**Background**
People who train at home own a barbell and loose plates, but seldom have room for several machines. We want one weight bench with a barbell rack, a lat pulldown, a leg developer and an arm curl, all loaded with the buyer's own plates. It ships flat, and the buyer builds it with hand tools. We plan 20,000 a year.

**Goals**
- Bench pressing flat, inclined and nearly upright, with a 120 kg user and a 120 kg barbell.
- Barbell supports that adjust by at least 250 mm without tools, and a way to secure a racked bar.
- A pulldown for 45 kg of plates, with at least 750 mm of pull. The user feels the weight that was loaded.
- A leg developer for 40 kg of plates that swings at least 90°. It can be locked to hold the feet in sit-ups, against a 300 N pull at the feet.
- An arm curl that uses the leg developer's plates.
- No sprung lock on an adjustment or on the leg developer needs more than 25 N.

**Constraints**
- Floor space 2.5 x 1.25 m, height 2.25 m, plates and barbell not counted.
- Mass up to 75 kg. No piece longer than 1.9 m, for parcel freight.
- Barbells have 1,300 mm clear between their collars.
- Plates have bores of 26 to 28 mm or 51 mm. Those not in use, up to 450 mm across, are stored on the product.
- Dry indoor use, with half a million pulldowns over its life.
- Factory cost up to €120, packed.

# The design

**Loads first**

I size the frame for 136 kg of user and 136 kg of barbell, 1,335 N each, which is 13% over the brief. The pulldown gets 490 N of plates and the leg lever 440 N. The worst case for the bench is a press, when the user and the bar both bear on it: 2,670 N.

**One frame or two**

A single frame joining bench and rack would be harder to tip. But the press and the pulldown want the user in different places, and a joined frame has to be lined up by the buyer on an uneven floor. I make two free-standing units. The price is that the rack must stand on its own feet. If they reached only 150 mm ahead of the uprights, I estimate that about 210 N of forward push would tip it with a full bar at the top hole. So the base's toes run 350 mm ahead, beside the bench. The bar then holds the rack down with 1,335 x 0.317 = 423 N·m and the rack's own weight with about 199 N·m. At the bar's height of 1.317 m it takes 622 / 1.317, or about 470 N, to tip it, a third of the bar's weight.

The uprights stand 1,000 mm apart. Over the safety hooks the rack measures 1,132 mm, so it fits between the barbell's collars.

**Getting the weight from behind the mast to the bar in front**

A moving pulley on the weight carriage would halve its travel, but 45 kg of plates would then feel like 22. So the cable runs straight from bar to carriage over fixed pulleys. The two falls hang 284 mm apart, one in front of the mast and one behind. A single pulley would have to be that large, so I use two of 90 mm, each moulded in nylon over a 6000 ball bearing.

From the floor to its arm the mast would be about 2 m long in one piece, too long for the freight limit. I splice it. A 44.45 mm square tube stands 375 mm deep in a 50.8 mm one with a 2.8 mm wall, which leaves 0.75 mm of play. The upper piece is then about 1.68 m long with its bar hooks.

Under the carriage a rubber buffer, 40 mm high, is stretched onto the upper mast and rests on the lower one's rim. Without it the carriage would land hard on the steel. It takes the pull from 901 to 861 mm, still 111 mm more than the brief asks.

The carriage could run on rollers, but eight rollers with bearings cost far more than two moulded liners. The plates hang about 233 mm behind the mast's axis and the liners' bores are tightest 137 mm apart, so each liner carries 490 x 233 / 137 = 833 N. The carriage comes down by itself while friction stays below 137 / (2 x 233) = 0.29. Nylon on powder coat should manage that with a little oil. Empty, the carriage must still lift the bar and chain. That is why its back plate is 10 mm thick: it alone weighs 0.52 kg.

**Holding the barbell**

Each support is a 60 mm tube sliding in a 76 mm upright, with seven holes at 50 mm. A moulded sleeve guides it. A sprung 10 mm pin drops into a hole, and the knob round the pin then screws tight to take out the play. If the whole bar lands on one side, the pin bears on the 2 mm wall with 1,335 / (10 x 2) = 67 MPa. A rod hook swings over the racked bar.

**The bench under two loads**

The beam is 50.8 mm square tube. With both loads at the middle of its 1,155 mm span, the moment is 2,670 x 1.155 / 4 = 771 N·m. A 2 mm wall has a section modulus of 5,860 mm³, which gives 132 MPa. The backrest feeds its load in through pivot and prop, and I estimate about 150 MPa there. Mild steel yields at 235, which is too little for a proof load of three times the rating: 720 kg or 7,060 N would give 150 x 7,060 / 2,670 = 397 MPa. So the beam has the lower mast's 2.8 mm wall, in S355. Over its 7,660 mm³ the 150 MPa become 115, and 304 under the proof load.

For the backrest I compare a pin through a row of holes with a prop whose cross rod drops into hooks. The pin has to be lined up with its hole while the other hand holds the backrest. The rod only has to be laid ahead of its hooks, and body weight seats it. Three pairs give 82, 42 and 0°. Flat is the hard case: I estimate a thrust of 5.8 kN, so the two hooks are 10 mm thick and bear with 5,800 / (2 x 10 x 22) = 13 MPa. Their bending is much higher. At 6 mm I estimate 212 MPa, which leaves mild steel no margin for the proof load. At 10 mm it is 212 x 6 / 10 = 127 MPa, and 336 under the proof load, so the hooks are in S355 too. That is only 5% below its yield, too close for an estimate: their bending has to be worked out in full, and the plates made deeper if they need it. The rails are 25 mm square in S355.

**One lever for legs and arms**

The lever hangs from an axle on the front post. The axle is 50.8 mm long, and the hub with its bushings 50 mm, so the bolts clamp the axle and leave the lever free. For curls a link joins the lever to a short bar, so no second set of weights is needed.

For sit-ups a U-shaped pin locks the lever. The feet pull 392 mm below the axle and the pin sits at 268 mm, so it takes 300 x 392 / 268 = 439 N. Its light spring should need about 13 N at full pull.

**Plates of two bores**

All four posts are 25 mm tube, which takes the small bore. A moulded adapter of 49.5 mm brings each up to the 51 mm plates, and a spring collar keeps them on. The collar doesn't fit the bare post, so four 25 mm spring collars are to be packed for small-bore plates; the model doesn't have them yet. One set screw holds each adapter. If it only pressed on the post, adapter and plates could slide off together. It is 16 mm long, so that its inner end stands in a hole in the post while its outer end, just under the adapter's skin, pins the adapter's wall. A locking patch keeps it there. The two storage posts sit on the rack's brace, 272 mm up, where a 450 mm plate clears the base by about 8 mm.

**Making 20,000 within the cost**

The cost aim decides most of the processes. Frames are stock tube, in mild steel but for the bench's beam and rails, sawn or draw-bent and drilled in jigs, with stamped plates, MIG welded and powder coated. Bends keep to a centreline radius of at least twice the tube's depth. Bolt threads go into nuts, bar or thick plates; only small self-tapping screws, for the sleeves and the prop's bumper, bite in a tube's wall.

Repeats save tools. Both base halves are the same piece turned over. One liner serves the carriage twice and the curl stand once. One knob serves three places, and one adapter four posts. Sleeves, liners, pulleys and the larger bushings are moulded in PA6, caps and adapters in PP, all with draft. The pads are 12 mm plywood, moulded foam and vinyl cloth, stapled. Bolts, bearings, tube plugs, chain, screw links and the cable's fittings are bought.

**Order of assembly**

The factory welds and coats the frames, then fits the plastics and upholsters the pads. The buyer butts the base halves together and adds lower mast, brace, uprights and strut, then storage posts and barbell supports. The carriage and then its buffer go onto the upper mast before the masts are joined. The cable passes through the arm's slot before its pulleys go in. On the bench, the frame goes onto its stabilizers, followed by prop, rails, seat and backrest, lever, lock pin, curl link and bar, rolls, and last the curl pad on its stand.

**Check against the brief**

- Press with 120 + 120 kg: shown at 136 + 136 kg for hooks and beam only, at an estimated 127 and 115 MPa of 355. Rails and prop have still to be worked out. To be tested.
- Three backrest positions: met, at 82, 42 and 0°.
- Barbell supports: met, 300 mm without tools; hooks secure the bar.
- Pulldown: met, 861 mm, the last part only with the backrest let down past its last hooks. True weight: missed. The cable passes the plates on 1:1, but with 45 kg each liner presses with about 530 N (less than at rest, since the cable pulls 49 mm behind the mast's axis), and at a friction of 0.15 the two add 2 x 0.15 x 530 = 160 N to the pull. Two rollers on ball bearings must take that pressure off the liners, at some extra cost. Their places on the carriage, their axles and a track that they don't wear through have still to be worked out. The 45 kg load is to be tested.
- Leg developer: met, 163° with the curl stand lifted out. The 40 kg load and the 300 N lock are to be tested.
- Arm curl from the same plates: the link provides it, but how far the lever swings with the curl stand in place isn't shown and has to be worked out.
- Sprung locks: 13 N for the lock pin and up to 17 N for the knobs, by estimate; to be tested.
- Size: met, 2,253 x 1,132 x 2,018 mm.
- Mass: open. I estimate about 71 kg as drawn, which leaves only 4 kg for the rollers, the damper, the stronger carriage post, the four 25 mm collars and what hooks, rails, prop and rack may still need; to be weighed with them.
- Longest piece: met, about 1.68 m.
- Barbell, plate bores and storage of 450 mm plates: met, with 1,132 mm in 1,300, posts of 25 mm in 26, adapters of 49.5 mm in 51, and 8 mm over the base. Plates over 340 mm on the leg lever: missed.
- Half a million pulls: to be tested, on cable, rollers and liners above all.
- Hand tools: met, as the buyer only screws, hooks and pushes pieces together. Flat packing: the cartons have still to be laid out.
- Dry indoor use: met, with frames powder coated and bars chromed.
- Cost: not costed; it has to be set against the €120 before release. Stock tube and the repeated pieces serve it; the rollers, the damper, the stronger carriage post, the stronger beam and hooks, the longer toes, the buffer and the four packed collars add to it.

Some weak spots can stay, others must go. The rack's 470 N against tipping is an estimate, to be tested. The beam is sized for the proof load, but hooks, rails, prop and rack have still to be checked for it; what they lack will cost mass. A full load let go at the top brings up to 490 x 0.861 = 422 J. Even if the buffer gave all its 40 mm, that would be some 10 kN, which bends the carriage's 25 mm post. A damper and a stronger post have to be worked out and the landing tested, and until then a loaded bar must not be let go. The leg lever takes plates only up to 340 mm, or 320 mm on the bare post; that post must stand farther from the leg, unless the brief's owner, still to be asked, agrees to the limit. The seat is 519 mm high, which is a lot for short users. The bar hangs 917 mm above the flat pad, about head height, so most users must hook the chain up shorter. The tightened knobs will mark the paint round the holes.

The model that follows doesn't have the rollers, the damper or the stronger carriage post yet. The rollers hold up its release for the true weight, and the leg lever's post for plates over 340 mm unless that limit is agreed; proof load, tipping and landing hold it up for safety.

design.py (build123d, millimetres) builds the pieces and their assembly, and ends with product, the parts list, where each made piece names the folder of its shop programs. Its other words: bodies: what moves as one, the first standing still; joins: how the copies of a body hold; joints: a tree, each at 0 in the pose drawn; stops: copies that meet at the end of a range; couples: gears, screws, belts and cables; springs: their two ends; cables: drawn only; order: each copy with the way it comes from, and how far; show: about six seconds of the product at work; prop: only held or worked on; carries: the load of its use; yearly: how many are made in a year; spec: the ratings, loads, sizes and flows of such a product. Part 1 of 3:

FILE: design.py
"""Weight bench with barbell rack, lat pulldown, leg developer and arm curl."""

from functools import cache
from math import acos, atan2, cos, degrees, radians, sin, sqrt, tan

from build123d import *


# Stock: (depth in the plane of the bends, width, wall), (diameter, wall) or (diameter,)
INCH = 25.4
SQUARE, SLIDER, RAIL, BAR = 2 * INCH, 1.75 * INCH, 25, 25
WALL = 1.5
FRAME_TUBE, SLEEVE_TUBE, MAST_TUBE = (SQUARE, SQUARE, 2), (SQUARE, SQUARE, WALL), (SQUARE, SQUARE, 2.8)
SLIDER_TUBE, RAIL_TUBE, LINK_TUBE, STRUT_TUBE = (SLIDER, SLIDER, 2), (RAIL, RAIL, 2.5), (RAIL, RAIL, 2), (50, 25, WALL)
BASE_TUBE, BRACE_TUBE, LEVER_TUBE = (76, 38, 2), (38, 76, 2), (60, 40, 2)
UPRIGHT_TUBE, CRUTCH_TUBE, BAR_TUBE, POST_TUBE = (76, WALL), (60, 2), (BAR, WALL), (BAR, 3)
PIVOT_TUBE, ROLL_SLEEVE_TUBE, SPACER_TUBE, SHOULDER_TUBE, LOCK_COLLAR_TUBE = (18, 2.5), (30, 2), (14, 1.8), (12, 1.8), (13, 1.8)
HUB_TUBE, PIN_HUB_TUBE, BAR_HUB_TUBE = (60, 2), (20, 4), (38, 2)
SHEET, PLATE, GUARD_T, CRADLE_T, TAPPED_BAR = 3, 4, 2, 5, (45, 10)
CLEAR8, CLEAR10, CLEAR12, BAR_HOLE, WELD_HOLE, SAFETY_HOLE = 9, 11, 12.5, 26, INCH, 8.5
NECK, NECK_HOLE = 4, 14.5  # the square neck of an ISO 8678 M10 carriage bolt and its hole in the tube behind the plate
SCREW_PILOT, SCREW_CLEAR, SET_SCREW_CLEAR, SLEEVE_KNOB_HOLE = 3.3, 4.5, 5.5, 19
WASHER_T = {6: 1.6, 8: 1.6, 10: 2, 12: 2.5}  # ISO 7089
PLAY, TUBE_PLAY, TIGHT, SOFT_BORE = 0.4, 0.9, 0.08, 0.97 * BAR  # on a width or diameter; TUBE_PLAY at coated tube; grips and rolls are stretched on
PEG_D, SMALL_PEG_D, PEG_H, PEG_AT, SNAP_ARM = 8, 5, 0.6, 15, (1.6, 6, 19)  # snap pegs: their holes, height, place and arm
DRAFT, LONG_DRAFT = 1, 0.6  # degrees on mouldings; the second on long or thin walls

# Rack: the origin lies on the floor, midway between the uprights
RACK_Y, MAST_X, BASE_TOE, BASE_BEND = 500, 363, 350, 190
BASE_W, BASE_H = BASE_TUBE[:2]
FOOT_L, FOOT_LEG, FOOT_BOLTS = 120, 35, 90
FOOT_TOP = BASE_H + SHEET
UPRIGHT_R, UPRIGHT_TOP, KNOB_Z, SLEEVE_SCREW_Z = UPRIGHT_TUBE[0] / 2, 937, 908, 925
BRACE_Z, BRACE_ANGLE, BRACE_BEND, BRACE_BOLTS, BRACE_POST_AT = 272, 40, 140, 114, 260  # a 450 Olympic plate clears base and upright
BRACE_X = MAST_X - SQUARE / 2 - SHEET - BRACE_TUBE[0] / 2
SADDLE_R, SADDLE_H, SADDLE_ARC, CHANNEL_LEG, SLEEVE_FLANGE = UPRIGHT_R + SHEET, 144, 110, 16, 4
SLEEVE_L, SLEEVE_PLAY, SLEEVE_WALL, SLEEVE_BEAD, SLEEVE_RINGS = 120, 0.6, 2.8, 1, (5, 45, 80, 116)
STRUT_ANGLE, STRUT_DISC = 48, 76
STORE_POST_L, POST_NUT_L, POST_NUT_IN = 235, 20, 2  # the nut lies back for its weld
CRUTCH_TOP, CRUTCH_L, CRUTCH_HOLES, PIN_PITCH = 1164, 500, 7, 50
CRADLE_W, CRADLE_SLOPE, CRADLE_FLOOR, CRADLE_LIP, CRADLE_LIP_ANGLE, CRADLE_BACK = 64, 30, 80, 42, 45, 136
SAFETY_Z, SAFETY_ROD, SAFETY_OUT, SAFETY_DROP, SAFETY_R, SAFETY_ARC, SAFETY_POSE = 1123, 8, 62, 40, 48, 230, (0, -74)
SAFETY_IN, SAFETY_THREAD, ROD_BEND = 44, 16, 15

# Mast and pulldown
LOWER_MAST_TOP, SPLICE_Z = 709, (629, 680)
UPPER_MAST_Z = BRACE_Z + (BRACE_BOLTS + CLEAR10) / 2  # it drops onto the brace's upper bolt, which lines up the splice's holes
KNEE_Z, MAST_BEND, MAST_RISE, MAST_ARM, STOP_Z = 1893, 130, 20, 290, 1795
FRONT_PULLEY_AT, SLOT_AT, SLOT_L, SLOT_W, SLOT_R = 205, 212, 126, 30, 5.5  # the cable clears the slot up to 55 degrees from plumb
FORK_ANGLE, FORK_REACH, FORK_W, FORK_GAP = 48, 205, 30, 30
PULLEY_D, PULLEY_W, CABLE_R, CABLE_D = 90, 22, 42, 5
BEARING_D, BEARING_W, PULLEY_BUSH_D, PULLEY_BUSH_FLANGE = 26, 8, 14.5, 3  # bearing 6000
GUARD_W, GUARD_REACH, GUARD_TOP = 22, 48, 32
HANGER_ROD, HANGER_AT, HANGER_Y, HANGER_LEG, HANGER_TIP, HANGER_ANGLES = 8, 283, 33, 84, 68, (230, 110)
LINER_COLLAR, LINER_SKIRT, PEG_DOWN, LINER_PEG_H = 20, 20, 11, 1.4  # the tube inside locks the pegs in their holes
CARRIAGE_BUFFER = 64, 40  # width and height
CARRIAGE_L, BACK_PLATE, CARRIAGE_POST_Z = 137, (55, 120, 10), 868  # the plate's weight lets the empty carriage lift the lat bar
CARRIAGE_POST, POST_BEND, POST_SLOPE_L = (45, 15), 50, 255  # straight length and rise
CABLE_LUG_W, CABLE_LUG_H, EYE_D, EYE_HOLE, EYE_T, EYE_SHANK, BALL_D, EYE_Z = 24, 68, 20, 10.5, 4, 48, 36, 1864
SCREW_LINK_WIRE, SCREW_LINK_L, SCREW_LINK_W, GATE_AT, GATE_W, GATE_NUT_L = 7, 82, 20, 36, 8, 30
SCREW_LINK_R, GATE_NUT_Z = (SCREW_LINK_W + SCREW_LINK_WIRE) / 2, -(SCREW_LINK_L + SCREW_LINK_WIRE) / 2
CHAIN_D, CHAIN_P, CHAIN_W, CHAIN_N = 5, 35, 20, 6  # DIN 5685 C
LAT_HALF, LAT_FLAT, LAT_DIP, LAT_ANGLE, LAT_BEND = 425, 50, 65, 30, 80
LAT_LUG_W, LAT_LUG_H, LAT_EYE = 96, 22, 14
GRIP_L, GRIP_T = 128, 2

# Knobs, plate adapters and collars
KNOB_D, KNOB_H, KNOB_FLUTES, KNOB_HUB = 64, 22, 10, 8
STEM_M, STEM_PITCH, STEM_THREAD, STEM_HEX, STEM_L, STEM_BORE_L = 18, 1.5, 26, 19, 40, 30
KNOB_PIN, KNOB_PIN_SEAT, KNOB_PIN_M, KNOB_PULL, KNOB_PIN_PLAY, INSERT_D, INSERT_L = 10, 7.5, 6, 10, 0.2, 7, 10
KNOB_SPRING_D, KNOB_SPRING_WIRE, KNOB_SPRING_L, KNOB_SPRING_FREE = 9.6, 0.8, 20, 27
KNOB_NUT_D, KNOB_NUT_L, KNOB_NUT_HOLE, PIN_HOLE = 25, 14, 22, 10.5
ADAPTER_D, ADAPTER_L, ADAPTER_FLANGE, ADAPTER_FLANGE_H, ADAPTER_SCREW_AT = 49.5, 215, 62, 10, 20  # for Olympic plates, bore 51
ADAPTER_WALL, ADAPTER_SPIGOT, SET_SCREW_D, SET_SCREW_L, SET_INSERT_D, SET_INSERT_L = 2, 20, 5, 16, 6, 8
DISC_D, DISC_AT = 60, 48
COLLAR_WIRE, COLLAR_PITCH, COLLAR_WRAP, COLLAR_HANDLE, COLLAR_RETURN, COLLAR_BEND = 4, 4.4, 770, 68, 26, 6
COLLAR_R, COLLAR_FREE = (ADAPTER_D + COLLAR_WIRE) / 2 - 0.15, 30  # wound 30 degrees further than it sits, 2 mm under the adapter

# Bench: x counts from the middle of its front post
BENCH_X = -1010  # it stands free, on the rack's middle line
SOLE, CAP_WALL, CAP_L, CAP_NOSE, CAP_GRIP = 4, 3, 52, 26, 46
STABILIZER_TOP = SOLE + SQUARE
FRONT_CORNER, FRONT_SPLAY, FRONT_LEG, REAR_L = 165, 60, 298, 418
FOOT_PLATE, FOOT_PLATE_BOLTS = (SQUARE, 130), 90
FRAME_FOOT = STABILIZER_TOP + TAPPED_BAR[1] + PLATE
POST_TOP, BEAM_Z, BEAM_KNEE, BEAM_FALL, REAR_X, FRAME_BEND = 568, 424, 555, 19, 1155, 150
BEAM_TOP = BEAM_Z + SQUARE / 2
GUSSET, BENCH_KNOB_Z, ROLL_SLEEVE_Z, ROLL_SLEEVE_L = 50, 322, 524, 51
SEAT_TUBE_X, SEAT_TUBE_L, SEAT_BOLTS = (247, 442), 124, 82
BACK_PIVOT, BACK_ANGLE, RAIL_GAP, RAIL_L, RAIL_TAIL = Vector(552, 0, 469), 42, 76, 720, 20
RAIL_BOLTS, PROP_AT = (100, 655), 271
RAIL_Y = (RAIL_GAP + RAIL) / 2
HOOK_AT, PROP_ROD = (100, 322, 544), 22  # from the beam's knee
HOOK_R, HOOK_T = (PROP_ROD + TUBE_PLAY) / 2, 10
BUMPER_AT, BUMPER_D, BUMPER_H, BUMPER_FLOOR = 100, 24, 20, 6  # from the prop's rod

# Pads: plywood and foam under vinyl cloth
PAD_H, PAD_EDGE, BOARD_T, COVER_T, BACKING_HOLE, TEE_NUT_HOLE = 45, 13, 12, 1, 10, 9.8
PAD_CORNER, SEAM_R, SEAM_DEEP, BOARD_TOP, TEE_NUT_FLANGE = 15, 2.5, 1.2, COVER_T + BOARD_T, 22
WRAP, STAPLE_ROWS = 20, ((11, 40), (26, 120))  # the cover's margin under the board; inset and pitch of its staples and the backing's
SEAT_FRONT, SEAT_REAR, SEAT_SIDE = 132, 490, [(478, 116), (295, 128), (258, 176), (166, 190)]
SEAT_SEAM = [(125, 108), (495, 80)]
BACK_ENDS, BACK_POINT, BACK_END_W, BACK_MID_W = (48, 772), 12, 118, 153
BACK_SEAM, CHEVRON_AT, CHEVRON_RISE, CHEVRON_W = (93, 111), 458, 30, 12
CURL_TOP_W, CURL_LOW_W, CURL_L, CURL_CORNER, CURL_NOTCH, CURL_ROLL = 246, 212, 260, 48, 72, 33
CURL_BOARD_TOP, CURL_FLAT_TOP, CURL_SEAM = 12, -CURL_ROLL - 2, [(0, 198), (-260, 166)]  # the board runs on into the roll
CURL_ANGLE, CURL_SEAT, CURL_PLATE, CURL_PLATE_UP, CURL_BOLTS = 45, 132, (94, 104), 12, 74
STAND_TOP, STAND_L, STAND_HOLES = 952, 710, 5

# Leg lever: sizes count from its axle
LEVER_PIVOT, CHEEK_R, AXLE_D, AXLE_TAP, HUB_L = Vector(-83, 0, 605), 36, 20, 18, 42
LEVER_BEND, ARM_KNEE, ARM_RISE, ARM_L, ARM_HOLES = 180, 200, 19, 248, (30, 65)
LEG_X, LEG_KNEE, LEG_LEAN, LEG_FOOT, LEG_ROLL, LEG_BLANK = -14, -270, 15, -424, -392, 258
LEVER_POST_Z, LEVER_POST, BUFFER_H = -354, (121, 21), 14
LOCK_Z, LOCK_ROD, LOCK_HOLE, LOCK_BEND, LOCK_PULL, LOCK_TAP = -268, 9, 11, 15, 47, 14
GUIDE_END = 21  # level with the lever's far side, so that the pin has little overhang
GUIDE_D, GUIDE_L, GUIDE_FLOOR, SPRING_L, SPRING_FREE, SPRING_D, SPRING_WIRE = 16, 68, 4, 62, 86, 10.9, 0.7
SPRING_PLAY, LOCK_WASHER_D = 0.9, INCH / 2  # the coil grows as it is pressed
GUIDE_BORES = (SPRING_D + SPRING_PLAY, GUIDE_L - GUIDE_FLOOR), (LOCK_WASHER_D + 0.3, GUIDE_L - GUIDE_FLOOR - SPRING_L + LOCK_PULL)  # the spring's seat and the washer's stop
ROLL_D, ROLL_WAIST, ROLL_L, ROLL_TUBE_L, ROLL_CAP_D, ROLL_RECESS = 98, 88, 180, 410, 62, 6
LINK_LUG_W, LINK_LUG_H, LINK_LUG_GAP, LINK_REST = 28, 26, 30, 14
BAR_HUB_L, PIN_HUB_L, BUSH_FLANGE, BUSH_SEAT, L_PIN_D, L_PIN_HOLE = 76, 27, 2, 9, 10, 10.2
CURL_BAR_FLAT, CURL_BAR_DROP, CURL_BAR_ARM, CURL_BAR_BEND = 85, 15, 178, 75
BAR_PIN_D, BAR_PIN_L = 4, 32  # a spring pin beside each bush keeps the curl bar centred
PLUG_HEAD, PLUG_DEEP = 4, 13

X, Y, Z = Vector(1, 0, 0), Vector(0, 1, 0), Vector(0, 0, 1)
UP, DOWN = (Align.CENTER, Align.CENTER, Align.MIN), (Align.CENTER, Align.CENTER, Align.MAX)
FLIP = Rot(180, 0, 0)


def slope(angle):
    """The direction that rises by angle from +x, seen from the side."""
    return Vector(cos(radians(angle)), 0, sin(radians(angle)))


def plan(angle):
    """The direction that turns by angle from +x, seen from above."""
    return Vector(cos(radians(angle)), sin(radians(angle)), 0)


def at(point, z_dir, x_dir=None):
    return (Plane(origin=point, x_dir=x_dir, z_dir=z_dir) if x_dir else Plane(origin=point, z_dir=z_dir)).location


def side(point, angle=0):
    """A frame whose xy plane is the side view, with x rising by angle."""
    return at(point, -Y, slope(angle))


def pair(place, gap, thickness):
    """Two plates with a gap between them."""
    return [place * Pos(0, 0, gap / 2), place * Pos(0, 0, -gap / 2 - thickness)]


def ends(place, length):
    """Both ends of a length, facing outward."""
    return [place * Pos(0, 0, length / 2), place * FLIP * Pos(0, 0, length / 2)]


def path_ends(path):
    """Both ends of a bent piece, facing outward."""
    return [at(path @ 0, -(path % 0), Z.cross(path % 0)), at(path @ 1, path % 1, Z.cross(path % 1))]


def coped(hub, stock):
    """How far from a hub's axis a tube ends whose sides are notched to fit it."""
    return round(sqrt(max((hub / 2) ** 2 - (stock[0] / 2 - stock[2]) ** 2, 9)) + 1)


def bore(stock):
    return stock[0] - 2 * stock[-1]


def section(stock):
    with BuildSketch() as cut:
        if len(stock) == 3:
            w, h, wall = stock
            RectangleRounded(w, h, 2 * wall)
            RectangleRounded(w - 2 * wall, h - 2 * wall, wall, mode=Mode.SUBTRACT)
        else:
            Circle(stock[0] / 2)
            if len(stock) == 2:
                Circle(bore(stock) / 2, mode=Mode.SUBTRACT)
    return cut.sketch


def straight(stock, length, start=0):
    """A length of stock along z."""
    with BuildPart() as tube:
        with BuildSketch(Plane.XY.offset(start)):
            add(section(stock))
        extrude(amount=length)
    return tube.part


def route(corners, radius):
    with BuildLine() as line:
        FilletPolyline(*corners, radius=radius)
    return Wire(line.edges())


def bent(stock, path):
    """Stock bent along a path, its depth in the plane of the first bend."""
    first, second = path.order_edges()[:2]
    with BuildPart() as tube:
        with BuildSketch(Plane(first @ 0, second.arc_center - second @ 0, first % 0)):
            add(section(stock))
        sweep(path=path)
    return tube.part


def drill(d, length, places):
    """Holes of that length, centred on the places and along their z."""
    with Locations(*places):
        Cylinder(d / 2, length, mode=Mode.SUBTRACT)


def revolved(profile):
    """A solid of revolution about z from (radius, z) corners."""
    with BuildPart() as solid:
        with BuildSketch(Plane.XZ):
            with BuildLine():
                Polyline(*profile, close=True)
            make_face()
        revolve()
    return solid.part


def taper(length):
    return DRAFT if abs(length) < 30 else LONG_DRAFT


def draft(length):
    return length * tan(radians(taper(length)))


# ---- Stamped pieces


def folded(corners, thickness, width, radius=None):
    """A strip bent to an inside radius, as a rule its thickness; the corners lie in its middle plane, seen along y."""
    path = route([(x, 0, z) for x, z in corners], (radius or thickness) + thickness / 2)
    with BuildPart() as strip:
        with BuildSketch(Plane(path @ 0, Y, path % 0)):
            Rectangle(width, thickness)
        sweep(path=path)
    return strip.part


def channel_corners(inside, leg):
    half = (inside + TUBE_PLAY + SHEET) / 2
    return [(-half, -leg), (-half, SHEET / 2), (half, SHEET / 2), (half, -leg)]


FOOT_CORNERS, CHANNEL_CORNERS = channel_corners(BASE_W, FOOT_LEG), channel_corners(SQUARE, CHANNEL_LEG)
GUARD_CORNERS = [(-GUARD_W / 2 - 1, GUARD_T / 2), (GUARD_REACH + GUARD_T / 2, GUARD_T / 2), (GUARD_REACH + GUARD_T / 2, GUARD_TOP)]
CRADLE_FRONT, CRADLE_REAR = -X * CRADLE_FLOOR / 2, X * CRADLE_FLOOR / 2
CRADLE_TIPS = CRADLE_FRONT + slope(180 - CRADLE_LIP_ANGLE - CRADLE_SLOPE) * CRADLE_LIP, CRADLE_REAR + slope(90 - CRADLE_SLOPE) * CRADLE_BACK
CRADLE_CORNERS = [(p.X, p.Z) for p in (CRADLE_TIPS[0], CRADLE_FRONT, CRADLE_REAR, CRADLE_TIPS[1])]
CRADLE_ROUNDS, CRADLE_BEND = (6, CRADLE_W / 2 - 2), 1.5 * CRADLE_T


def square_hole():
    """For the neck of an M10 carriage bolt."""
    with BuildSketch() as hole:
        RectangleRounded(CLEAR10, CLEAR10, 1.5)
    return hole.sketch


def make_foot_channel():
    with BuildPart() as foot:
        add(folded(FOOT_CORNERS, SHEET, FOOT_L))
        with BuildSketch(Plane.YZ):
            with Locations((0, -BASE_H / 2)), GridLocations(FOOT_BOLTS, 0, 2, 1):
                add(square_hole())
        extrude(amount=BASE_W, both=True, mode=Mode.SUBTRACT)
        drill(CLEAR10, 3 * SHEET, [Pos()])  # drains the tube above
    return foot.part


def make_mast_channel():
    with BuildPart() as channel:
        add(folded(CHANNEL_CORNERS, SHEET, SADDLE_H))
        with BuildSketch():
            with GridLocations(0, BRACE_BOLTS / 2, 1, 3):
                add(square_hole())
        extrude(amount=SHEET, mode=Mode.SUBTRACT)
    return channel.part


def make_saddle():
    with BuildPart() as saddle:
        with BuildSketch(Plane.XZ.rotated((0, 0, -SADDLE_ARC / 2))):
            with Locations((UPRIGHT_R + SHEET / 2, 0)):
                Rectangle(SHEET, SADDLE_H)
        revolve(revolution_arc=SADDLE_ARC)
        for z in (-BRACE_BOLTS / 2, BRACE_BOLTS / 2):  # rolling fans the square holes out
            for x in (UPRIGHT_R - 2, SADDLE_R):
                with BuildSketch(Plane((x, 0, z), Y, X)):
                    RectangleRounded(CLEAR10 * x / (SADDLE_R - SHEET / 2), CLEAR10, 1.5)
            loft(mode=Mode.SUBTRACT)
    return saddle.part


def make_cradle():
    with BuildPart() as cradle:
        add(folded(CRADLE_CORNERS, CRADLE_T, CRADLE_W, CRADLE_BEND))
        for tip, radius in zip(CRADLE_TIPS, CRADLE_ROUNDS):
            across = cradle.edges().filter_by(lambda edge: abs(edge.length - CRADLE_T) < 0.01)
            fillet(across.sort_by_distance(tip)[:2], radius)
    return cradle.part


def make_cable_guard():
    with BuildPart() as guard:
        add(folded(GUARD_CORNERS, GUARD_T, GUARD_W))
        drill(CLEAR10, 3 * GUARD_T, [Pos()])
    return guard.part


def outline(*corners):
    """A flat shape from (x, y, corner radius) corners."""
    with BuildSketch() as shape:
        with BuildLine():
            Polyline(*[c[:2] for c in corners], close=True)
        make_face()
        for x, y, radius in corners:
            if radius:
                fillet(shape.vertices().sort_by_distance((x, y, 0))[0], radius)
    return shape.sketch


def make_fork_plate():
    mast = MAST_BEND + SLIDER / 2
    with BuildPart() as plate:
        with BuildSketch():
            SlotCenterPoint((-FORK_REACH / 4, 0), (0, 0), FORK_W)
            with Locations((-FORK_REACH, 0)):
                Circle(mast, mode=Mode.SUBTRACT)
            Circle(CLEAR10 / 2, mode=Mode.SUBTRACT)
        extrude(amount=SHEET)
    return plate.part


def make_back_plate():
    with BuildPart() as plate:
        Box(*BACK_PLATE, align=UP)
    return plate.part


def make_cable_lug():
    with BuildPart() as lug:
        with BuildSketch():
            add(outline((-CABLE_LUG_W / 2, 9, 0), (CABLE_LUG_W / 2, 9, 0),
                        *[(s * CABLE_LUG_W / 2, CABLE_LUG_H + CABLE_LUG_W / 2, CABLE_LUG_W / 2 - 1) for s in (1, -1)]))
            Circle(BAR / 2, mode=Mode.SUBTRACT)
            with Locations((0, CABLE_LUG_H)):
                Circle(CLEAR10 / 2, mode=Mode.SUBTRACT)
        extrude(amount=PLATE)
    return lug.part

def make_carriage_gusset():
    run, rise = CARRIAGE_POST
    knee = run + BAR / 2 * tan(radians(rise / 2))
    tip = Vector(knee, 0, 0) + plan(rise) * (DISC_AT - 3)
    with BuildPart() as gusset:
        with BuildSketch():
            add(outline((0, 0, 0), (0, -58, 0), (tip.X, -42, 30), (tip.X, tip.Y, 0), (knee, 0, POST_BEND + BAR / 2)))
        extrude(amount=PLATE)
    return gusset.part


def make_stop_disc():
    with BuildPart() as disc:
        Cylinder(DISC_D / 2, SHEET, align=UP)
        Hole(WELD_HOLE / 2)
    return disc.part


def make_strut_foot():
    with BuildPart() as disc:
        Cylinder(STRUT_DISC / 2, PLATE, align=UP)
        Hole(CLEAR8 / 2)  # drain
    return disc.part


def make_lat_lug():
    half = LAT_LUG_W / 2
    with BuildPart() as lug:
        with BuildSketch():
            add(outline((-half, 0, 2), (half, 0, 2), (half, 18, 8), (0, LAT_LUG_H + 17, 30), (-half, 18, 8)))
            with Locations((0, LAT_LUG_H)):
                Circle(LAT_EYE / 2, mode=Mode.SUBTRACT)
            with Locations((0, 12)), GridLocations(2 * half - 32, 0, 2, 1):
                Circle(5, mode=Mode.SUBTRACT)
        extrude(amount=PLATE)
    return lug.part


def make_foot_plate():
    with BuildPart() as plate:
        with BuildSketch():
            RectangleRounded(*FOOT_PLATE, 4)
            with GridLocations(0, FOOT_PLATE_BOLTS, 1, 2):
                add(square_hole(), mode=Mode.SUBTRACT)
        extrude(amount=PLATE)
    return plate.part


def make_tapped_plate():
    with BuildPart() as plate:
        Box(TAPPED_BAR[0], FOOT_PLATE[1], TAPPED_BAR[1])
        with GridLocations(0, FOOT_PLATE_BOLTS, 1, 2):
            Hole(10 / 2)  # M10
    return plate.part

def make_cheek():
    post, rim = -LEVER_PIVOT.X - SQUARE / 2, plan(42) * CHEEK_R
    with BuildPart() as cheek:
        with BuildSketch():
            Circle(CHEEK_R)
            add(outline((6, 0, 0), (6, -38, 0), (22, -92, 14), (post + 10, -92, 3), (post + 10, -50, 3), (post - 4, -50, 3), (post - 4, -4, 30), (rim.X, rim.Y, 0)))
            Circle(CLEAR10 / 2, mode=Mode.SUBTRACT)
        extrude(amount=PLATE)
    return cheek.part


def make_gusset():
    with BuildPart() as gusset:
        with BuildSketch():
            add(outline((0, 0, 5), (0, -GUSSET, 0), (7, -GUSSET, 2), (12, -12, 28), (GUSSET, -7, 2), (GUSSET, 0, 0)))
        extrude(amount=PLATE)
    return gusset.part


def make_pivot_plate():
    knee = Vector(BEAM_KNEE - BACK_PIVOT.X, BEAM_Z - BACK_PIVOT.Z)
    half, rear, up = SQUARE / 2 - 4, knee + plan(-BEAM_FALL) * 62, plan(90 - BEAM_FALL)
    corners = [knee + (-85, half + 4), knee + (-85, -half), knee + (-4, -half), rear - up * half, rear + up * (half + 4), Vector(14, -2), Vector(-14, -2)]
    with BuildPart() as plate:
        with BuildSketch():
            add(outline(*[(p.X, p.Y, 3) for p in corners]))
            Circle(PIVOT_TUBE[0] / 2, mode=Mode.SUBTRACT)
        extrude(amount=PLATE)
    return plate.part


def make_prop_hook():
    """The origin is the middle of its seat, which opens to the front; its floor is flush with the beam, so that the rod slides in."""
    back = HOOK_R + 10
    with BuildPart() as hook:
        with BuildSketch():
            add(outline((-22, -HOOK_R, 3), (-22, -HOOK_R - 16, 3), (back, -HOOK_R - 16, 3), (back, back, 14), (0, back, 4), (0, -HOOK_R, 0)))
            Circle(HOOK_R, mode=Mode.SUBTRACT)
        extrude(amount=HOOK_T)
    return hook.part


def make_curl_plate():
    with BuildPart() as plate:
        with BuildSketch():
            with Locations((CURL_PLATE_UP, 0)):
                RectangleRounded(*CURL_PLATE, 5)
            with GridLocations(0, CURL_BOLTS, 1, 2):
                Circle(CLEAR8 / 2, mode=Mode.SUBTRACT)
        extrude(amount=PLATE)
    return plate.part


def make_link_lug():
    half = LINK_LUG_W / 2
    with BuildPart() as lug:
        with BuildSketch():
            add(outline((-half, -LINK_LUG_H, 0), (half, -LINK_LUG_H, 0), (half, half, half - 1), (-half, half, half - 1)))
            Circle(L_PIN_HOLE / 2, mode=Mode.SUBTRACT)
        extrude(amount=SHEET)
    return lug.part


# ---- Tubes of the rack

BRACE_ENDS = [at((0, s * RACK_Y, 0), Z, plan(-s * BRACE_ANGLE)) for s in (-1, 1)]  # on the uprights' axes, x along the brace
BRACE_POSTS = [end * at((BRACE_POST_AT, 0, 0), Y * s, Z) for end, s in zip(BRACE_ENDS, (-1, 1))]
KNEE = Vector(0, 0, KNEE_Z - UPPER_MAST_Z)
MAST_WAY, MAST_UP = slope(180 - MAST_RISE), slope(90 - MAST_RISE)
FRONT_AXLE, MAST_SLOT = side(KNEE + MAST_WAY * FRONT_PULLEY_AT), at(KNEE + MAST_WAY * SLOT_AT, MAST_UP, -MAST_WAY)
STRUT_L = (BRACE_Z - PLATE) / sin(radians(STRUT_ANGLE))


def carriage_holes(width, places):
    """Through a tube of that width; the wall toward +z of each place takes the bolt's neck."""
    drill(CLEAR10, 2 * width, places)
    drill(NECK_HOLE, width, [place * Pos(0, 0, width / 2) for place in places])


def base_path():
    return route([(MAST_X, 0), (MAST_X, -RACK_Y), (-BASE_TOE, -RACK_Y)], BASE_BEND)


def make_base_half():
    with BuildPart() as base:
        add(bent(BASE_TUBE, base_path()))
        carriage_holes(BASE_W, [at((MAST_X, -FOOT_BOLTS / 2, 0), X), *[at((s * FOOT_BOLTS / 2, -RACK_Y, 0), -Y) for s in (-1, 1)]])
    return base.part


def upright(hand):
    with BuildPart() as tube:
        add(straight(UPRIGHT_TUBE, UPRIGHT_TOP - FOOT_TOP))
        drill(KNOB_NUT_HOLE, UPRIGHT_R, [at((UPRIGHT_R, 0, KNOB_Z - FOOT_TOP), X)])
        drill(SCREW_PILOT, UPRIGHT_R, [at((0, -UPRIGHT_R, SLEEVE_SCREW_Z - FOOT_TOP), Y)])
        carriage_holes(2 * UPRIGHT_R, [at((0, 0, BRACE_Z + s * BRACE_BOLTS / 2 - FOOT_TOP), -plan(hand * BRACE_ANGLE)) for s in (-1, 1)])
    return tube.part


def make_left_upright():
    return upright(1)


def make_right_upright():
    return upright(-1)


def brace_path():
    first, last = [(end * Pos(coped(2 * SADDLE_R, BRACE_TUBE), 0, 0)).position for end in BRACE_ENDS]
    corner = RACK_Y - BRACE_X * tan(radians(BRACE_ANGLE))
    return route([first, (BRACE_X, -corner, 0), (BRACE_X, corner, 0), last], BRACE_BEND)


def make_brace():
    with BuildPart() as brace:
        add(bent(BRACE_TUBE, brace_path()))
        drill(2 * SADDLE_R, SADDLE_H, BRACE_ENDS)
        drill(CLEAR10, 2 * BRACE_TUBE[0], BRACE_POSTS)
        drill(BAR_HOLE, BRACE_TUBE[0], [post * Pos(0, 0, BRACE_TUBE[0] / 2) for post in BRACE_POSTS])
    return brace.part


def adapter_hole(adapter):
    """In a post, for the inner end of the set screw of an adapter at that place."""
    drill(SET_SCREW_CLEAR, BAR / 2, [adapter * at((BAR / 2, 0, ADAPTER_SCREW_AT), X)])


def make_storage_post():
    with BuildPart() as post:
        add(straight(POST_TUBE, STORE_POST_L))
        adapter_hole(Pos(0, 0, BRACE_TUBE[0] - BRACE_TUBE[2]))
    return post.part


def make_post_nut():
    with BuildPart() as nut:
        Cylinder((bore(POST_TUBE) - PLAY) / 2, POST_NUT_L, align=UP)
        Hole(10 / 2)  # M10
    return nut.part


def make_lower_mast():
    with BuildPart() as mast:
        add(straight(MAST_TUBE, LOWER_MAST_TOP - FOOT_TOP))
        drill(CLEAR10, 2 * SQUARE, [at((0, 0, z - FOOT_TOP), X) for z in (*SPLICE_Z, BRACE_Z - BRACE_BOLTS / 2)])
        carriage_holes(SQUARE, [at((0, 0, BRACE_Z + BRACE_BOLTS / 2 - FOOT_TOP), -X)])
    return mast.part


def make_strut():
    with BuildPart() as strut:
        add(straight(STRUT_TUBE, STRUT_L + 100, -50))
        split(bisect_by=Plane((0, 0, 0), z_dir=slope(STRUT_ANGLE)), keep=Keep.TOP)
        split(bisect_by=Plane((0, 0, STRUT_L), z_dir=slope(90 + STRUT_ANGLE)), keep=Keep.BOTTOM)
    return strut.part


def mast_path():
    return route([(0, 0, 0), KNEE, KNEE + MAST_WAY * MAST_ARM], MAST_BEND)


def make_upper_mast():
    with BuildPart() as mast:
        add(bent(SLIDER_TUBE, mast_path()))
        drill(CLEAR10, 2 * SLIDER, [at((0, 0, z - UPPER_MAST_Z), X) for z in SPLICE_Z])
        drill(CLEAR8, 2 * SLIDER, [side((0, 0, STOP_Z - UPPER_MAST_Z))])
        drill(CLEAR12, SLIDER, [side((0, SLIDER / 2, STOP_Z - UPPER_MAST_Z))])  # lets the stop sleeve in
        drill(PULLEY_BUSH_D, 2 * SLIDER, [FRONT_AXLE])
        with BuildSketch(MAST_SLOT):
            RectangleRounded(SLOT_L, SLOT_W, SLOT_R)
        extrude(amount=SLIDER / 2 + 1, both=True, mode=Mode.SUBTRACT)
    return mast.part


def hanger_path():
    vee = slope(HANGER_ANGLES[0]) * HANGER_LEG
    leg = [Vector(), vee, vee + slope(HANGER_ANGLES[1]) * HANGER_TIP]
    return route([*[p - Y * HANGER_Y for p in reversed(leg)], *[p + Y * HANGER_Y for p in leg]], ROD_BEND)


def make_bar_hanger():
    return bent((HANGER_ROD,), hanger_path())


def make_pulley_spacer():
    return straight(SPACER_TUBE, FORK_GAP / 2 - GUARD_T - BEARING_W / 2)


def make_stop_sleeve():
    return straight(SHOULDER_TUBE, SLIDER - SLIDER_TUBE[2])  # the stop bolt clamps it and not the hollow mast


def make_carriage_tube():
    with BuildPart() as tube:
        add(straight(SLEEVE_TUBE, CARRIAGE_L))
        drill(PEG_D, 2 * SQUARE, [side((0, 0, z)) for z in (PEG_DOWN, CARRIAGE_L - PEG_DOWN)])
    return tube.part


def post_path(run, rise):
    return route([(0, 0, 0), X * run, X * run + slope(rise) * POST_SLOPE_L], POST_BEND)


def plate_post(run, rise, turn=0):
    with BuildPart() as post:
        add(bent(POST_TUBE, post_path(run, rise)))
        adapter_hole(on_post(run, rise) * Rot(0, 0, turn) * Pos(0, 0, SHEET))
    return post.part


def make_carriage_post():
    return plate_post(*CARRIAGE_POST, 180)


def lat_bar_path():
    run = LAT_DIP / tan(radians(LAT_ANGLE))
    half = [(LAT_FLAT, 0), (LAT_FLAT + run, -LAT_DIP), (LAT_FLAT + 2 * run, 0), (LAT_HALF, 0)]
    return route([*[(0, -y, z) for y, z in reversed(half)], *[(0, y, z) for y, z in half]], LAT_BEND)


def make_lat_bar():
    return bent(BAR_TUBE, lat_bar_path())


def make_crutch_tube():
    with BuildPart() as tube:
        add(straight(CRUTCH_TUBE, CRUTCH_L + 30, -CRUTCH_L))
        split(bisect_by=Plane((0, 0, 0), z_dir=slope(90 + CRADLE_SLOPE)), keep=Keep.BOTTOM)
        drill(SAFETY_HOLE, 2 * CRUTCH_TUBE[0], [side((0, 0, SAFETY_Z - CRUTCH_TOP))])
        rows = [KNOB_Z - CRUTCH_TOP + (i - CRUTCH_HOLES // 2) * PIN_PITCH for i in range(CRUTCH_HOLES)]
        drill(PIN_HOLE, 20, [at((CRUTCH_TUBE[0] / 2, 0, z), X) for z in rows])
    return tube.part


def safety_path(hand):
    """From the threaded end; the loop lies outside the crutch."""
    corner = -Y * hand * SAFETY_OUT
    centre = corner + (SAFETY_R, 0, -SAFETY_DROP)
    with BuildLine() as line:
        FilletPolyline(Y * hand * SAFETY_IN, corner, corner - Z * SAFETY_DROP, radius=ROD_BEND)
        ThreePointArc(*[centre + slope(180 + part * SAFETY_ARC) * SAFETY_R for part in (0, 0.5, 1)])
    return Wire(line.edges())


def make_left_safety_hook():
    return bent((SAFETY_ROD,), safety_path(1))


def make_right_safety_hook():
    return bent((SAFETY_ROD,), safety_path(-1))


def make_hook_shoulder():
    return straight(SHOULDER_TUBE, SHEET)  # the locknut draws it against the crutch


def collar_path():
    coil = Helix(COLLAR_PITCH, COLLAR_PITCH * COLLAR_WRAP / 360, COLLAR_R, mode=Mode.PRIVATE)
    edges = [*coil.edges()]
    for end, way in ((0, -1), (1, 1)):
        start = coil @ end
        out = Vector(start.X, start.Y, 0).normalized()
        ahead = Z.cross(out) * way
        root, wide = start + ahead * (COLLAR_BEND + 1), ahead * (2 * COLLAR_BEND + 1)
        tip = root + out * COLLAR_HANDLE
        edges += route([start, root, tip, tip + wide, tip + wide - out * COLLAR_RETURN], COLLAR_BEND).edges()
    return Wire(edges)


def make_spring_collar():
    return bent((COLLAR_WIRE,), collar_path())


# ---- Tubes of the bench

BEAM_WAY, BEAM_UP = slope(-BEAM_FALL), slope(90 - BEAM_FALL)
HOOK_SEATS = [Vector(BEAM_KNEE, 0, BEAM_Z) + BEAM_WAY * along + BEAM_UP * (SQUARE / 2 + HOOK_R) for along in HOOK_AT]
PROP_TOP = BACK_PIVOT + slope(BACK_ANGLE) * PROP_AT
PROP_WAY, PROP_L = (HOOK_SEATS[1] - PROP_TOP).normalized(), (HOOK_SEATS[1] - PROP_TOP).length + TUBE_PLAY / 2
ARM_WAY, ARM_UP = slope(180 - ARM_RISE), slope(90 - ARM_RISE)
ARM_END = -X * ARM_KNEE + ARM_WAY * ARM_L
LINK_PIN = ARM_END - ARM_WAY * ARM_HOLES[0] + ARM_UP * (LEVER_TUBE[0] / 2 + LINK_LUG_H)
ARM_BEND_CENTRE = Vector(LEVER_BEND * tan(radians(ARM_RISE / 2)) - ARM_KNEE, 0, LEVER_BEND)
CURL_HUB = ARM_BEND_CENTRE + slope(270 - LINK_REST) * (LEVER_BEND - (LEVER_TUBE[0] + BAR_HUB_TUBE[0]) / 2)  # rests on the arm
LINK_WAY, LINK_L = (CURL_HUB - LINK_PIN).normalized(), (CURL_HUB - LINK_PIN).length
GUIDE_X = -(SQUARE + GUIDE_D) / 2
LOCK_SPAN, LOCK_TIP = GUIDE_X - LEVER_PIVOT.X - LEG_X, GUIDE_END - GUIDE_FLOOR - SPRING_L


def stabilizer_holes(tips):
    drill(CLEAR12, SQUARE / 2, [Pos(0, s * FOOT_PLATE_BOLTS / 2, SQUARE / 2) for s in (-1, 1)])
    drill(PEG_D, SQUARE / 2, [Pos((tip * Pos(0, 0, -PEG_AT)).position - Z * SQUARE / 2) for tip in tips])  # for the foot caps' barbs


def front_stabilizer_path():
    corners = [Vector(0, s * FRONT_CORNER, 0) for s in (-1, 1)]
    toes = [corner + plan(s * (90 + FRONT_SPLAY)) * FRONT_LEG for corner, s in zip(corners, (-1, 1))]
    return route([toes[0], *corners, toes[1]], FRAME_BEND)


def make_front_stabilizer():
    with BuildPart() as tube:
        add(bent(FRAME_TUBE, front_stabilizer_path()))
        stabilizer_holes(path_ends(front_stabilizer_path()))
    return tube.part


def make_rear_stabilizer():
    with BuildPart() as tube:
        with BuildSketch(Plane.XZ):
            add(section(FRAME_TUBE))
        extrude(amount=REAR_L / 2, both=True)
        stabilizer_holes(ends(side((0, 0, 0)), REAR_L))
    return tube.part


def make_bench_post():
    with BuildPart() as post:
        add(straight(SLEEVE_TUBE, POST_TOP - FRAME_FOOT))
        drill(PEG_D, 2 * SQUARE, [side((0, 0, POST_TOP - PEG_DOWN - FRAME_FOOT))])
        drill(KNOB_NUT_HOLE, SQUARE / 2, [at((SQUARE / 2, 0, BENCH_KNOB_Z - FRAME_FOOT), X)])
    return post.part


def beam_path():
    heel = BEAM_Z - (REAR_X - BEAM_KNEE) * tan(radians(BEAM_FALL))
    return route([(SQUARE / 2, 0, BEAM_Z), (BEAM_KNEE, 0, BEAM_Z), (REAR_X, 0, heel), (REAR_X, 0, FRAME_FOOT)], FRAME_BEND)


def make_beam():
    return bent(MAST_TUBE, beam_path())  # the thicker wall is for the proof load


def make_seat_tube():
    with BuildPart() as tube:
        add(straight(RAIL_TUBE, SEAT_TUBE_L, -SEAT_TUBE_L / 2))
        drill(CLEAR8, 2 * RAIL, [at((0, 0, s * SEAT_BOLTS / 2), Y) for s in (-1, 1)])
    return tube.part


def centred(stock, length):
    return straight(stock, length, -length / 2)


def pegged(stock, length):
    """A tube with a hole at each end for a snap peg, on its +x side."""
    with BuildPart() as tube:
        add(centred(stock, length))
        drill(SMALL_PEG_D, stock[0] / 2, [at((stock[0] / 2, 0, s * (length / 2 - PEG_AT)), X) for s in (-1, 1)])
    return tube.part


def make_pivot_tube():
    return centred(PIVOT_TUBE, RAIL_GAP - 2 * PLAY)


def make_prop_rod():
    return centred((PROP_ROD,), RAIL_GAP - 2 * PLAY)


def make_roll_sleeve():
    return centred(ROLL_SLEEVE_TUBE, ROLL_SLEEVE_L)


def make_roll_tube():
    return pegged(BAR_TUBE, ROLL_TUBE_L)


def make_lever_hub():
    return pegged(HUB_TUBE, HUB_L)


def make_pin_hub():
    return centred(PIN_HUB_TUBE, PIN_HUB_L)


def make_bar_hub():
    return pegged(BAR_HUB_TUBE, BAR_HUB_L)


def make_backrest_rail():
    with BuildPart() as rail:
        add(straight(RAIL_TUBE, RAIL_L, -RAIL_TAIL))
        drill(CLEAR12, 2 * RAIL, [side((0, 0, z)) for z in (0, PROP_AT)])
        drill(CLEAR8, 2 * RAIL, [at((0, 0, z), X) for z in RAIL_BOLTS])
    return rail.part


def strut_between(length, hubs):
    """Square tube along z, notched at both ends for hubs of these diameters."""
    start, end = [coped(hub, LINK_TUBE) for hub in hubs]
    with BuildPart() as tube:
        add(straight(LINK_TUBE, length - start - end, start))
        for hub, z in zip(hubs, (0, length)):
            drill(hub, 2 * RAIL, [side((0, 0, z))])
    return tube.part


PROP_HUBS, LINK_HUBS = (PIVOT_TUBE[0], PROP_ROD), (PIN_HUB_TUBE[0], BAR_HUB_TUBE[0])

def make_prop():
    with BuildPart() as prop:
        add(strut_between(PROP_L, PROP_HUBS))
        drill(SCREW_PILOT, RAIL / 2, [at((RAIL / 2, 0, PROP_L - BUMPER_AT), X)])
    return prop.part


def make_curl_link():
    return strut_between(LINK_L, LINK_HUBS)


def make_curl_stand():
    with BuildPart() as tube:
        add(straight(SLIDER_TUBE, STAND_L + 30, -STAND_L))
        split(bisect_by=Plane((0, 0, 0), z_dir=slope(90 + CURL_ANGLE)), keep=Keep.BOTTOM)
        drill(PIN_HOLE, 20, [at((SLIDER / 2, 0, BENCH_KNOB_Z - STAND_TOP + (i - 1) * PIN_PITCH), X) for i in range(STAND_HOLES)])
    return tube.part


def arm_path():
    return route([-X * coped(HUB_TUBE[0], LEVER_TUBE), -X * ARM_KNEE, ARM_END], LEVER_BEND)


def make_lever_arm():
    with BuildPart() as arm:
        add(bent(LEVER_TUBE, arm_path()))
        drill(HUB_TUBE[0], SQUARE, [side((0, 0, 0))])
        drill(BAR_HOLE, SQUARE, [side(ARM_END - ARM_WAY * back) for back in ARM_HOLES])
    return arm.part


def leg_path():
    """Longer than the leg: its top is cut level to meet the arm."""
    knee = Vector(LEG_X, 0, LEG_KNEE)
    return route([(LEG_X, 0, LEG_FOOT), knee, knee + slope(90 + LEG_LEAN) * LEG_BLANK], LEVER_BEND)


def make_lever_leg():
    with BuildPart() as leg:
        add(bent(LEVER_TUBE, leg_path()))
        split(bisect_by=Plane.XY.offset(-LEVER_TUBE[0] / 2), keep=Keep.BOTTOM)
        drill(BAR_HOLE, SQUARE, [side((LEG_X, 0, LEG_ROLL))])
        drill(WELD_HOLE, 2 * SQUARE, [at((LEG_X, 0, LEVER_POST_Z), X)])
        drill(LOCK_HOLE, SQUARE, [side((LEG_X, 0, LOCK_Z))])
    return leg.part


def make_lever_post():
    return plate_post(*LEVER_POST)


def curl_bar_path():
    half = [Vector(0, CURL_BAR_FLAT, 0), Vector(0, CURL_BAR_FLAT, 0) + Y.rotate(Axis.X, -CURL_BAR_DROP) * CURL_BAR_ARM]
    return route([*[(0, -p.Y, p.Z) for p in reversed(half)], *half], CURL_BAR_BEND)

BAR_PINS = [at((0, s * (BAR_HUB_L / 2 + BUSH_FLANGE + PLAY + BAR_PIN_D / 2), 0), X, Z) for s in (-1, 1)]  # square to the bends, where the bar is least stressed


def make_curl_bar():
    with BuildPart() as bar:
        add(bent(BAR_TUBE, curl_bar_path()))
        drill(BAR_PIN_D, 2 * BAR, BAR_PINS)
    return bar.part


def lock_path():
    """From the tapped tip of the long leg."""
    back = GUIDE_END + 2 * SHEET + LOCK_BEND  # collar and weld lie between guide and bend
    return route([(0, LOCK_TIP), (0, back), (-LOCK_SPAN, back), (-LOCK_SPAN, -LEVER_TUBE[1] / 2)], LOCK_BEND)


def make_lock_pin():
    with BuildPart() as pin:
        add(bent((LOCK_ROD,), lock_path()))
        for d, deep in ((6, LOCK_TAP), (5, LOCK_TAP + 4.5)):  # M6
            drill(d, 2 * deep, [side((0, LOCK_TIP, 0))])
    return pin.part


def make_lock_collar():
    return straight(LOCK_COLLAR_TUBE, SHEET)  # the spring draws it against the guide


def make_lock_spring():
    return straight((SPRING_D, SPRING_WIRE), SPRING_L)


# ---- Turned and headed pieces


def make_lock_guide():
    with BuildPart() as guide:
        Cylinder(GUIDE_D / 2, GUIDE_L, align=UP)
        Hole((LOCK_ROD + PLAY) / 2)
        with Locations((0, 0, GUIDE_L)):
            for d, deep in GUIDE_BORES:
                Hole(d / 2, deep)
    return guide.part


def make_axle():
    with BuildPart() as axle:
        Cylinder(AXLE_D / 2, SQUARE, align=UP)
        chamfer(axle.edges().filter_by(GeomType.CIRCLE), 0.5)
        Hole(8.5 / 2)
        drill(10, 2 * AXLE_TAP, [Pos(), Pos(0, 0, SQUARE)])  # M10
    return axle.part


def make_knob_nut():
    """Its shoulder sits on the tube, and its spigot ends flush with the bore."""
    with BuildPart() as nut:
        Cylinder(KNOB_NUT_D / 2, KNOB_NUT_L, align=UP)
        Cylinder((KNOB_NUT_HOLE - PLAY / 2) / 2, KNOB_NUT_L + WALL, align=UP)
        Hole(STEM_M / 2)  # M18 x 1.5
    return nut.part


def make_knob_stem():
    """Screwed in, its nose on z = 0 clamps the inner tube; the grip turns it by its hexagon."""
    with BuildPart() as stem:
        Cylinder(STEM_M / 2, STEM_THREAD, align=UP)  # M18 x 1.5
        chamfer(stem.edges().sort_by(Axis.Z)[0], 1)
        with BuildSketch(Plane.XY.offset(STEM_THREAD)):
            RegularPolygon(STEM_HEX / 2, 6, major_radius=False)
        extrude(amount=STEM_L - STEM_THREAD)
        Hole((KNOB_PIN_M + KNOB_PIN_PLAY) / 2)
        drill(KNOB_PIN + KNOB_PIN_PLAY, 2 * STEM_BORE_L, [Pos()])
    return stem.part


KNOB_SPRING_Z = STEM_BORE_L - KNOB_SPRING_L


def knob_pin(tail=KNOB_PIN_M):
    """The spring's seat ends the pull; the M6 tail is screwed into the grip with thread lock."""
    r, stop = KNOB_PIN / 2, STEM_BORE_L - KNOB_PULL
    return [(0, -KNOB_PULL), (r - 1.5, -KNOB_PULL), (r, 1.5 - KNOB_PULL), (r, KNOB_SPRING_Z), (KNOB_PIN_SEAT / 2, KNOB_SPRING_Z), (KNOB_PIN_SEAT / 2, stop),
            (KNOB_PIN_M / 2, stop), (KNOB_PIN_M / 2, STEM_L - 1), (tail / 2, STEM_L - 0.7), (tail / 2, STEM_L + INSERT_L), (0, STEM_L + INSERT_L)]


def make_knob_pin():
    return revolved(knob_pin())


def make_knob_spring():
    return straight((KNOB_SPRING_D, KNOB_SPRING_WIRE), KNOB_SPRING_L)


PULLEY_BUSH_PROFILE = [(PULLEY_BUSH_D / 2 - 0.15, (BEARING_W - SLIDER) / 2), (PULLEY_BUSH_D / 2 - 0.15, 0), (10, 0), (10, PULLEY_BUSH_FLANGE)]


def make_pulley_bush():
    """The flange lies on z = 0; the bolt clamps the bearing's inner ring between two of them."""
    inside = (10 + PLAY) / 2
    return revolved([(inside, PULLEY_BUSH_PROFILE[0][1]), *PULLEY_BUSH_PROFILE, (inside, PULLEY_BUSH_FLANGE)])


# ---- Moulded pieces


def ring(inside, outside, start, length):
    """A round wall that thins by its draft from start; the length may be negative."""
    lean = draft(abs(length))
    return revolved([(inside / 2, start), (outside / 2, start), (outside / 2 - lean, start + length), (inside / 2 + lean, start + length)])


def ribs(count, inside, outside, start, length, thickness=2, turn=0):
    """Radial ribs between two diameters."""
    with BuildPart() as fins:
        with BuildSketch(Plane.XY.offset(start)):
            with PolarLocations((inside + outside) / 4, count, turn):
                Rectangle((outside - inside) / 2, thickness)
        extrude(amount=length, taper=taper(length))
    return fins.part


def peg(hole, outside, down, way=X, high=PEG_H):
    """A snap peg on a wall that goes down into a tube."""
    d, root = hole - PLAY, 0.6
    with BuildPart() as pip:
        Cylinder(d / 2, root + high, align=UP)
        split(bisect_by=Plane((0, 0, root + high), z_dir=(-1, 0, d / 2 / (high + 0.1))), keep=Keep.BOTTOM)  # lead-in
    return at(way * (outside / 2 - root) - Z * down, way, Z) * pip.part


def snap_arm(outside):
    """Opens a round wall on its +x side and stands a springy arm with a peg in the gap."""
    thick, wide, long = SNAP_ARM
    with BuildPart(mode=Mode.PRIVATE) as gap:
        with BuildSketch():
            with Locations((outside / 2, 0)):
                Rectangle(12, wide + 4)
        extrude(amount=-long - 4, taper=-DRAFT)
    with BuildPart(mode=Mode.PRIVATE) as arm:
        with BuildSketch():
            with Locations((outside / 2, 0)):
                Rectangle(12, wide)
        extrude(amount=-long, taper=DRAFT)
        add(ring(outside - 2 * thick, outside, 0, -long), mode=Mode.INTERSECT)
    add(gap.part, mode=Mode.SUBTRACT)
    add([arm.part, peg(SMALL_PEG_D, outside, PEG_AT)])


def make_bar_bush():
    """The flange lies on z = 0 and the body goes down."""
    inside, outside = BAR + TUBE_PLAY, bore(BAR_HUB_TUBE)
    with BuildPart() as bush:
        add(ring(inside, BAR_HUB_TUBE[0], 0, BUSH_FLANGE))
        add(ring(inside, outside, 0, -BUSH_SEAT))
        snap_arm(outside)
    return bush.part


def make_lever_bush():
    inside, outside, deep = AXLE_D + PLAY, bore(HUB_TUBE), 16
    with BuildPart() as part:
        add(ring(inside, HUB_TUBE[0], 0, (SQUARE - HUB_L) / 2 - PLAY))
        add(ring(inside, inside + 7, 0, -deep))  # cored and ribbed
        add(ring(outside - 6, outside, 0, -deep))
        add(ribs(8, inside + 4, outside - 4, 0, -deep, turn=22.5))
        snap_arm(outside)
    return part.part


def make_liner():
    inside = SLIDER + TUBE_PLAY
    with BuildPart() as liner:
        for outside, length in ((SQUARE + 1, LINER_COLLAR), (bore(SLEEVE_TUBE), -LINER_SKIRT)):
            with BuildSketch():
                RectangleRounded(outside, outside, 3)
                RectangleRounded(inside, inside, 2, mode=Mode.SUBTRACT)
            extrude(amount=length, taper=LONG_DRAFT)
        add([peg(PEG_D, bore(SLEEVE_TUBE), PEG_DOWN, way, LINER_PEG_H) for way in (Y, -Y)])
    return liner.part


def make_upright_sleeve():
    """It guides the crutch at both ends: a bead at the foot takes back the bore's draft. Its rings fit the upright, and a screw pins it."""
    inside, outside, foot = CRUTCH_TUBE[0] + SLEEVE_PLAY, bore(UPRIGHT_TUBE) - PLAY / 2, -SLEEVE_RINGS[-1]
    r, wide = inside / 2, inside / 2 + SLEEVE_BEAD
    with BuildPart() as sleeve:  # below its flange
        add(revolved([(r, 0), (wide, foot + 4), (r, foot + 1), (r, foot - 1), (wide, -SLEEVE_L), (wide + SLEEVE_WALL, -SLEEVE_L), (r + SLEEVE_WALL, 0)]))
        with Locations(*[(0, 0, -down) for down in SLEEVE_RINGS]):
            add(revolved([(wide + 1, 1.3), (outside / 2, 1), (outside / 2, -0.5), (outside / 2 - 0.5, -1), (wide + 1, -1.3)]))
        add(ring(inside, 2 * UPRIGHT_R + 2, 0, SLEEVE_FLANGE))
        drill(SLEEVE_KNOB_HOLE, 20, [at((inside / 2, 0, KNOB_Z - UPRIGHT_TOP), X)])
        drill(SCREW_CLEAR, 20, [at((0, -inside / 2, SLEEVE_SCREW_Z - UPRIGHT_TOP), Y)])
    return sleeve.part


def foot_socket():
    mouth, high = SQUARE + 2 * draft(CAP_GRIP), STABILIZER_TOP + CAP_WALL
    with BuildPart() as socket:
        with BuildSketch(Plane.YZ):
            with Locations((0, SOLE + SQUARE / 2)):
                RectangleRounded(mouth, mouth, 3)
        extrude(amount=CAP_L + CAP_NOSE, taper=LONG_DRAFT)
        split(bisect_by=Plane((CAP_L + CAP_NOSE - CAP_WALL, 0, 0), z_dir=(high, 0, CAP_NOSE)), keep=Keep.BOTTOM)
    return socket.part


BARB_W, BARB_L = 4.5, 5.5
BARB_X = CAP_GRIP - PEG_AT + BARB_L / 2


def barb_window():
    """Through the sole, from the barb's catch to the nose; the mould reaches the catch this way."""
    with BuildPart() as window:
        with BuildSketch():
            with Locations((BARB_X, 0)):
                Rectangle(CAP_L + CAP_NOSE - CAP_WALL - BARB_X - 1, BARB_W + 1, align=(Align.MIN, Align.CENTER))
        extrude(amount=SOLE + PEG_H + 0.2, taper=DRAFT)
    return window.part
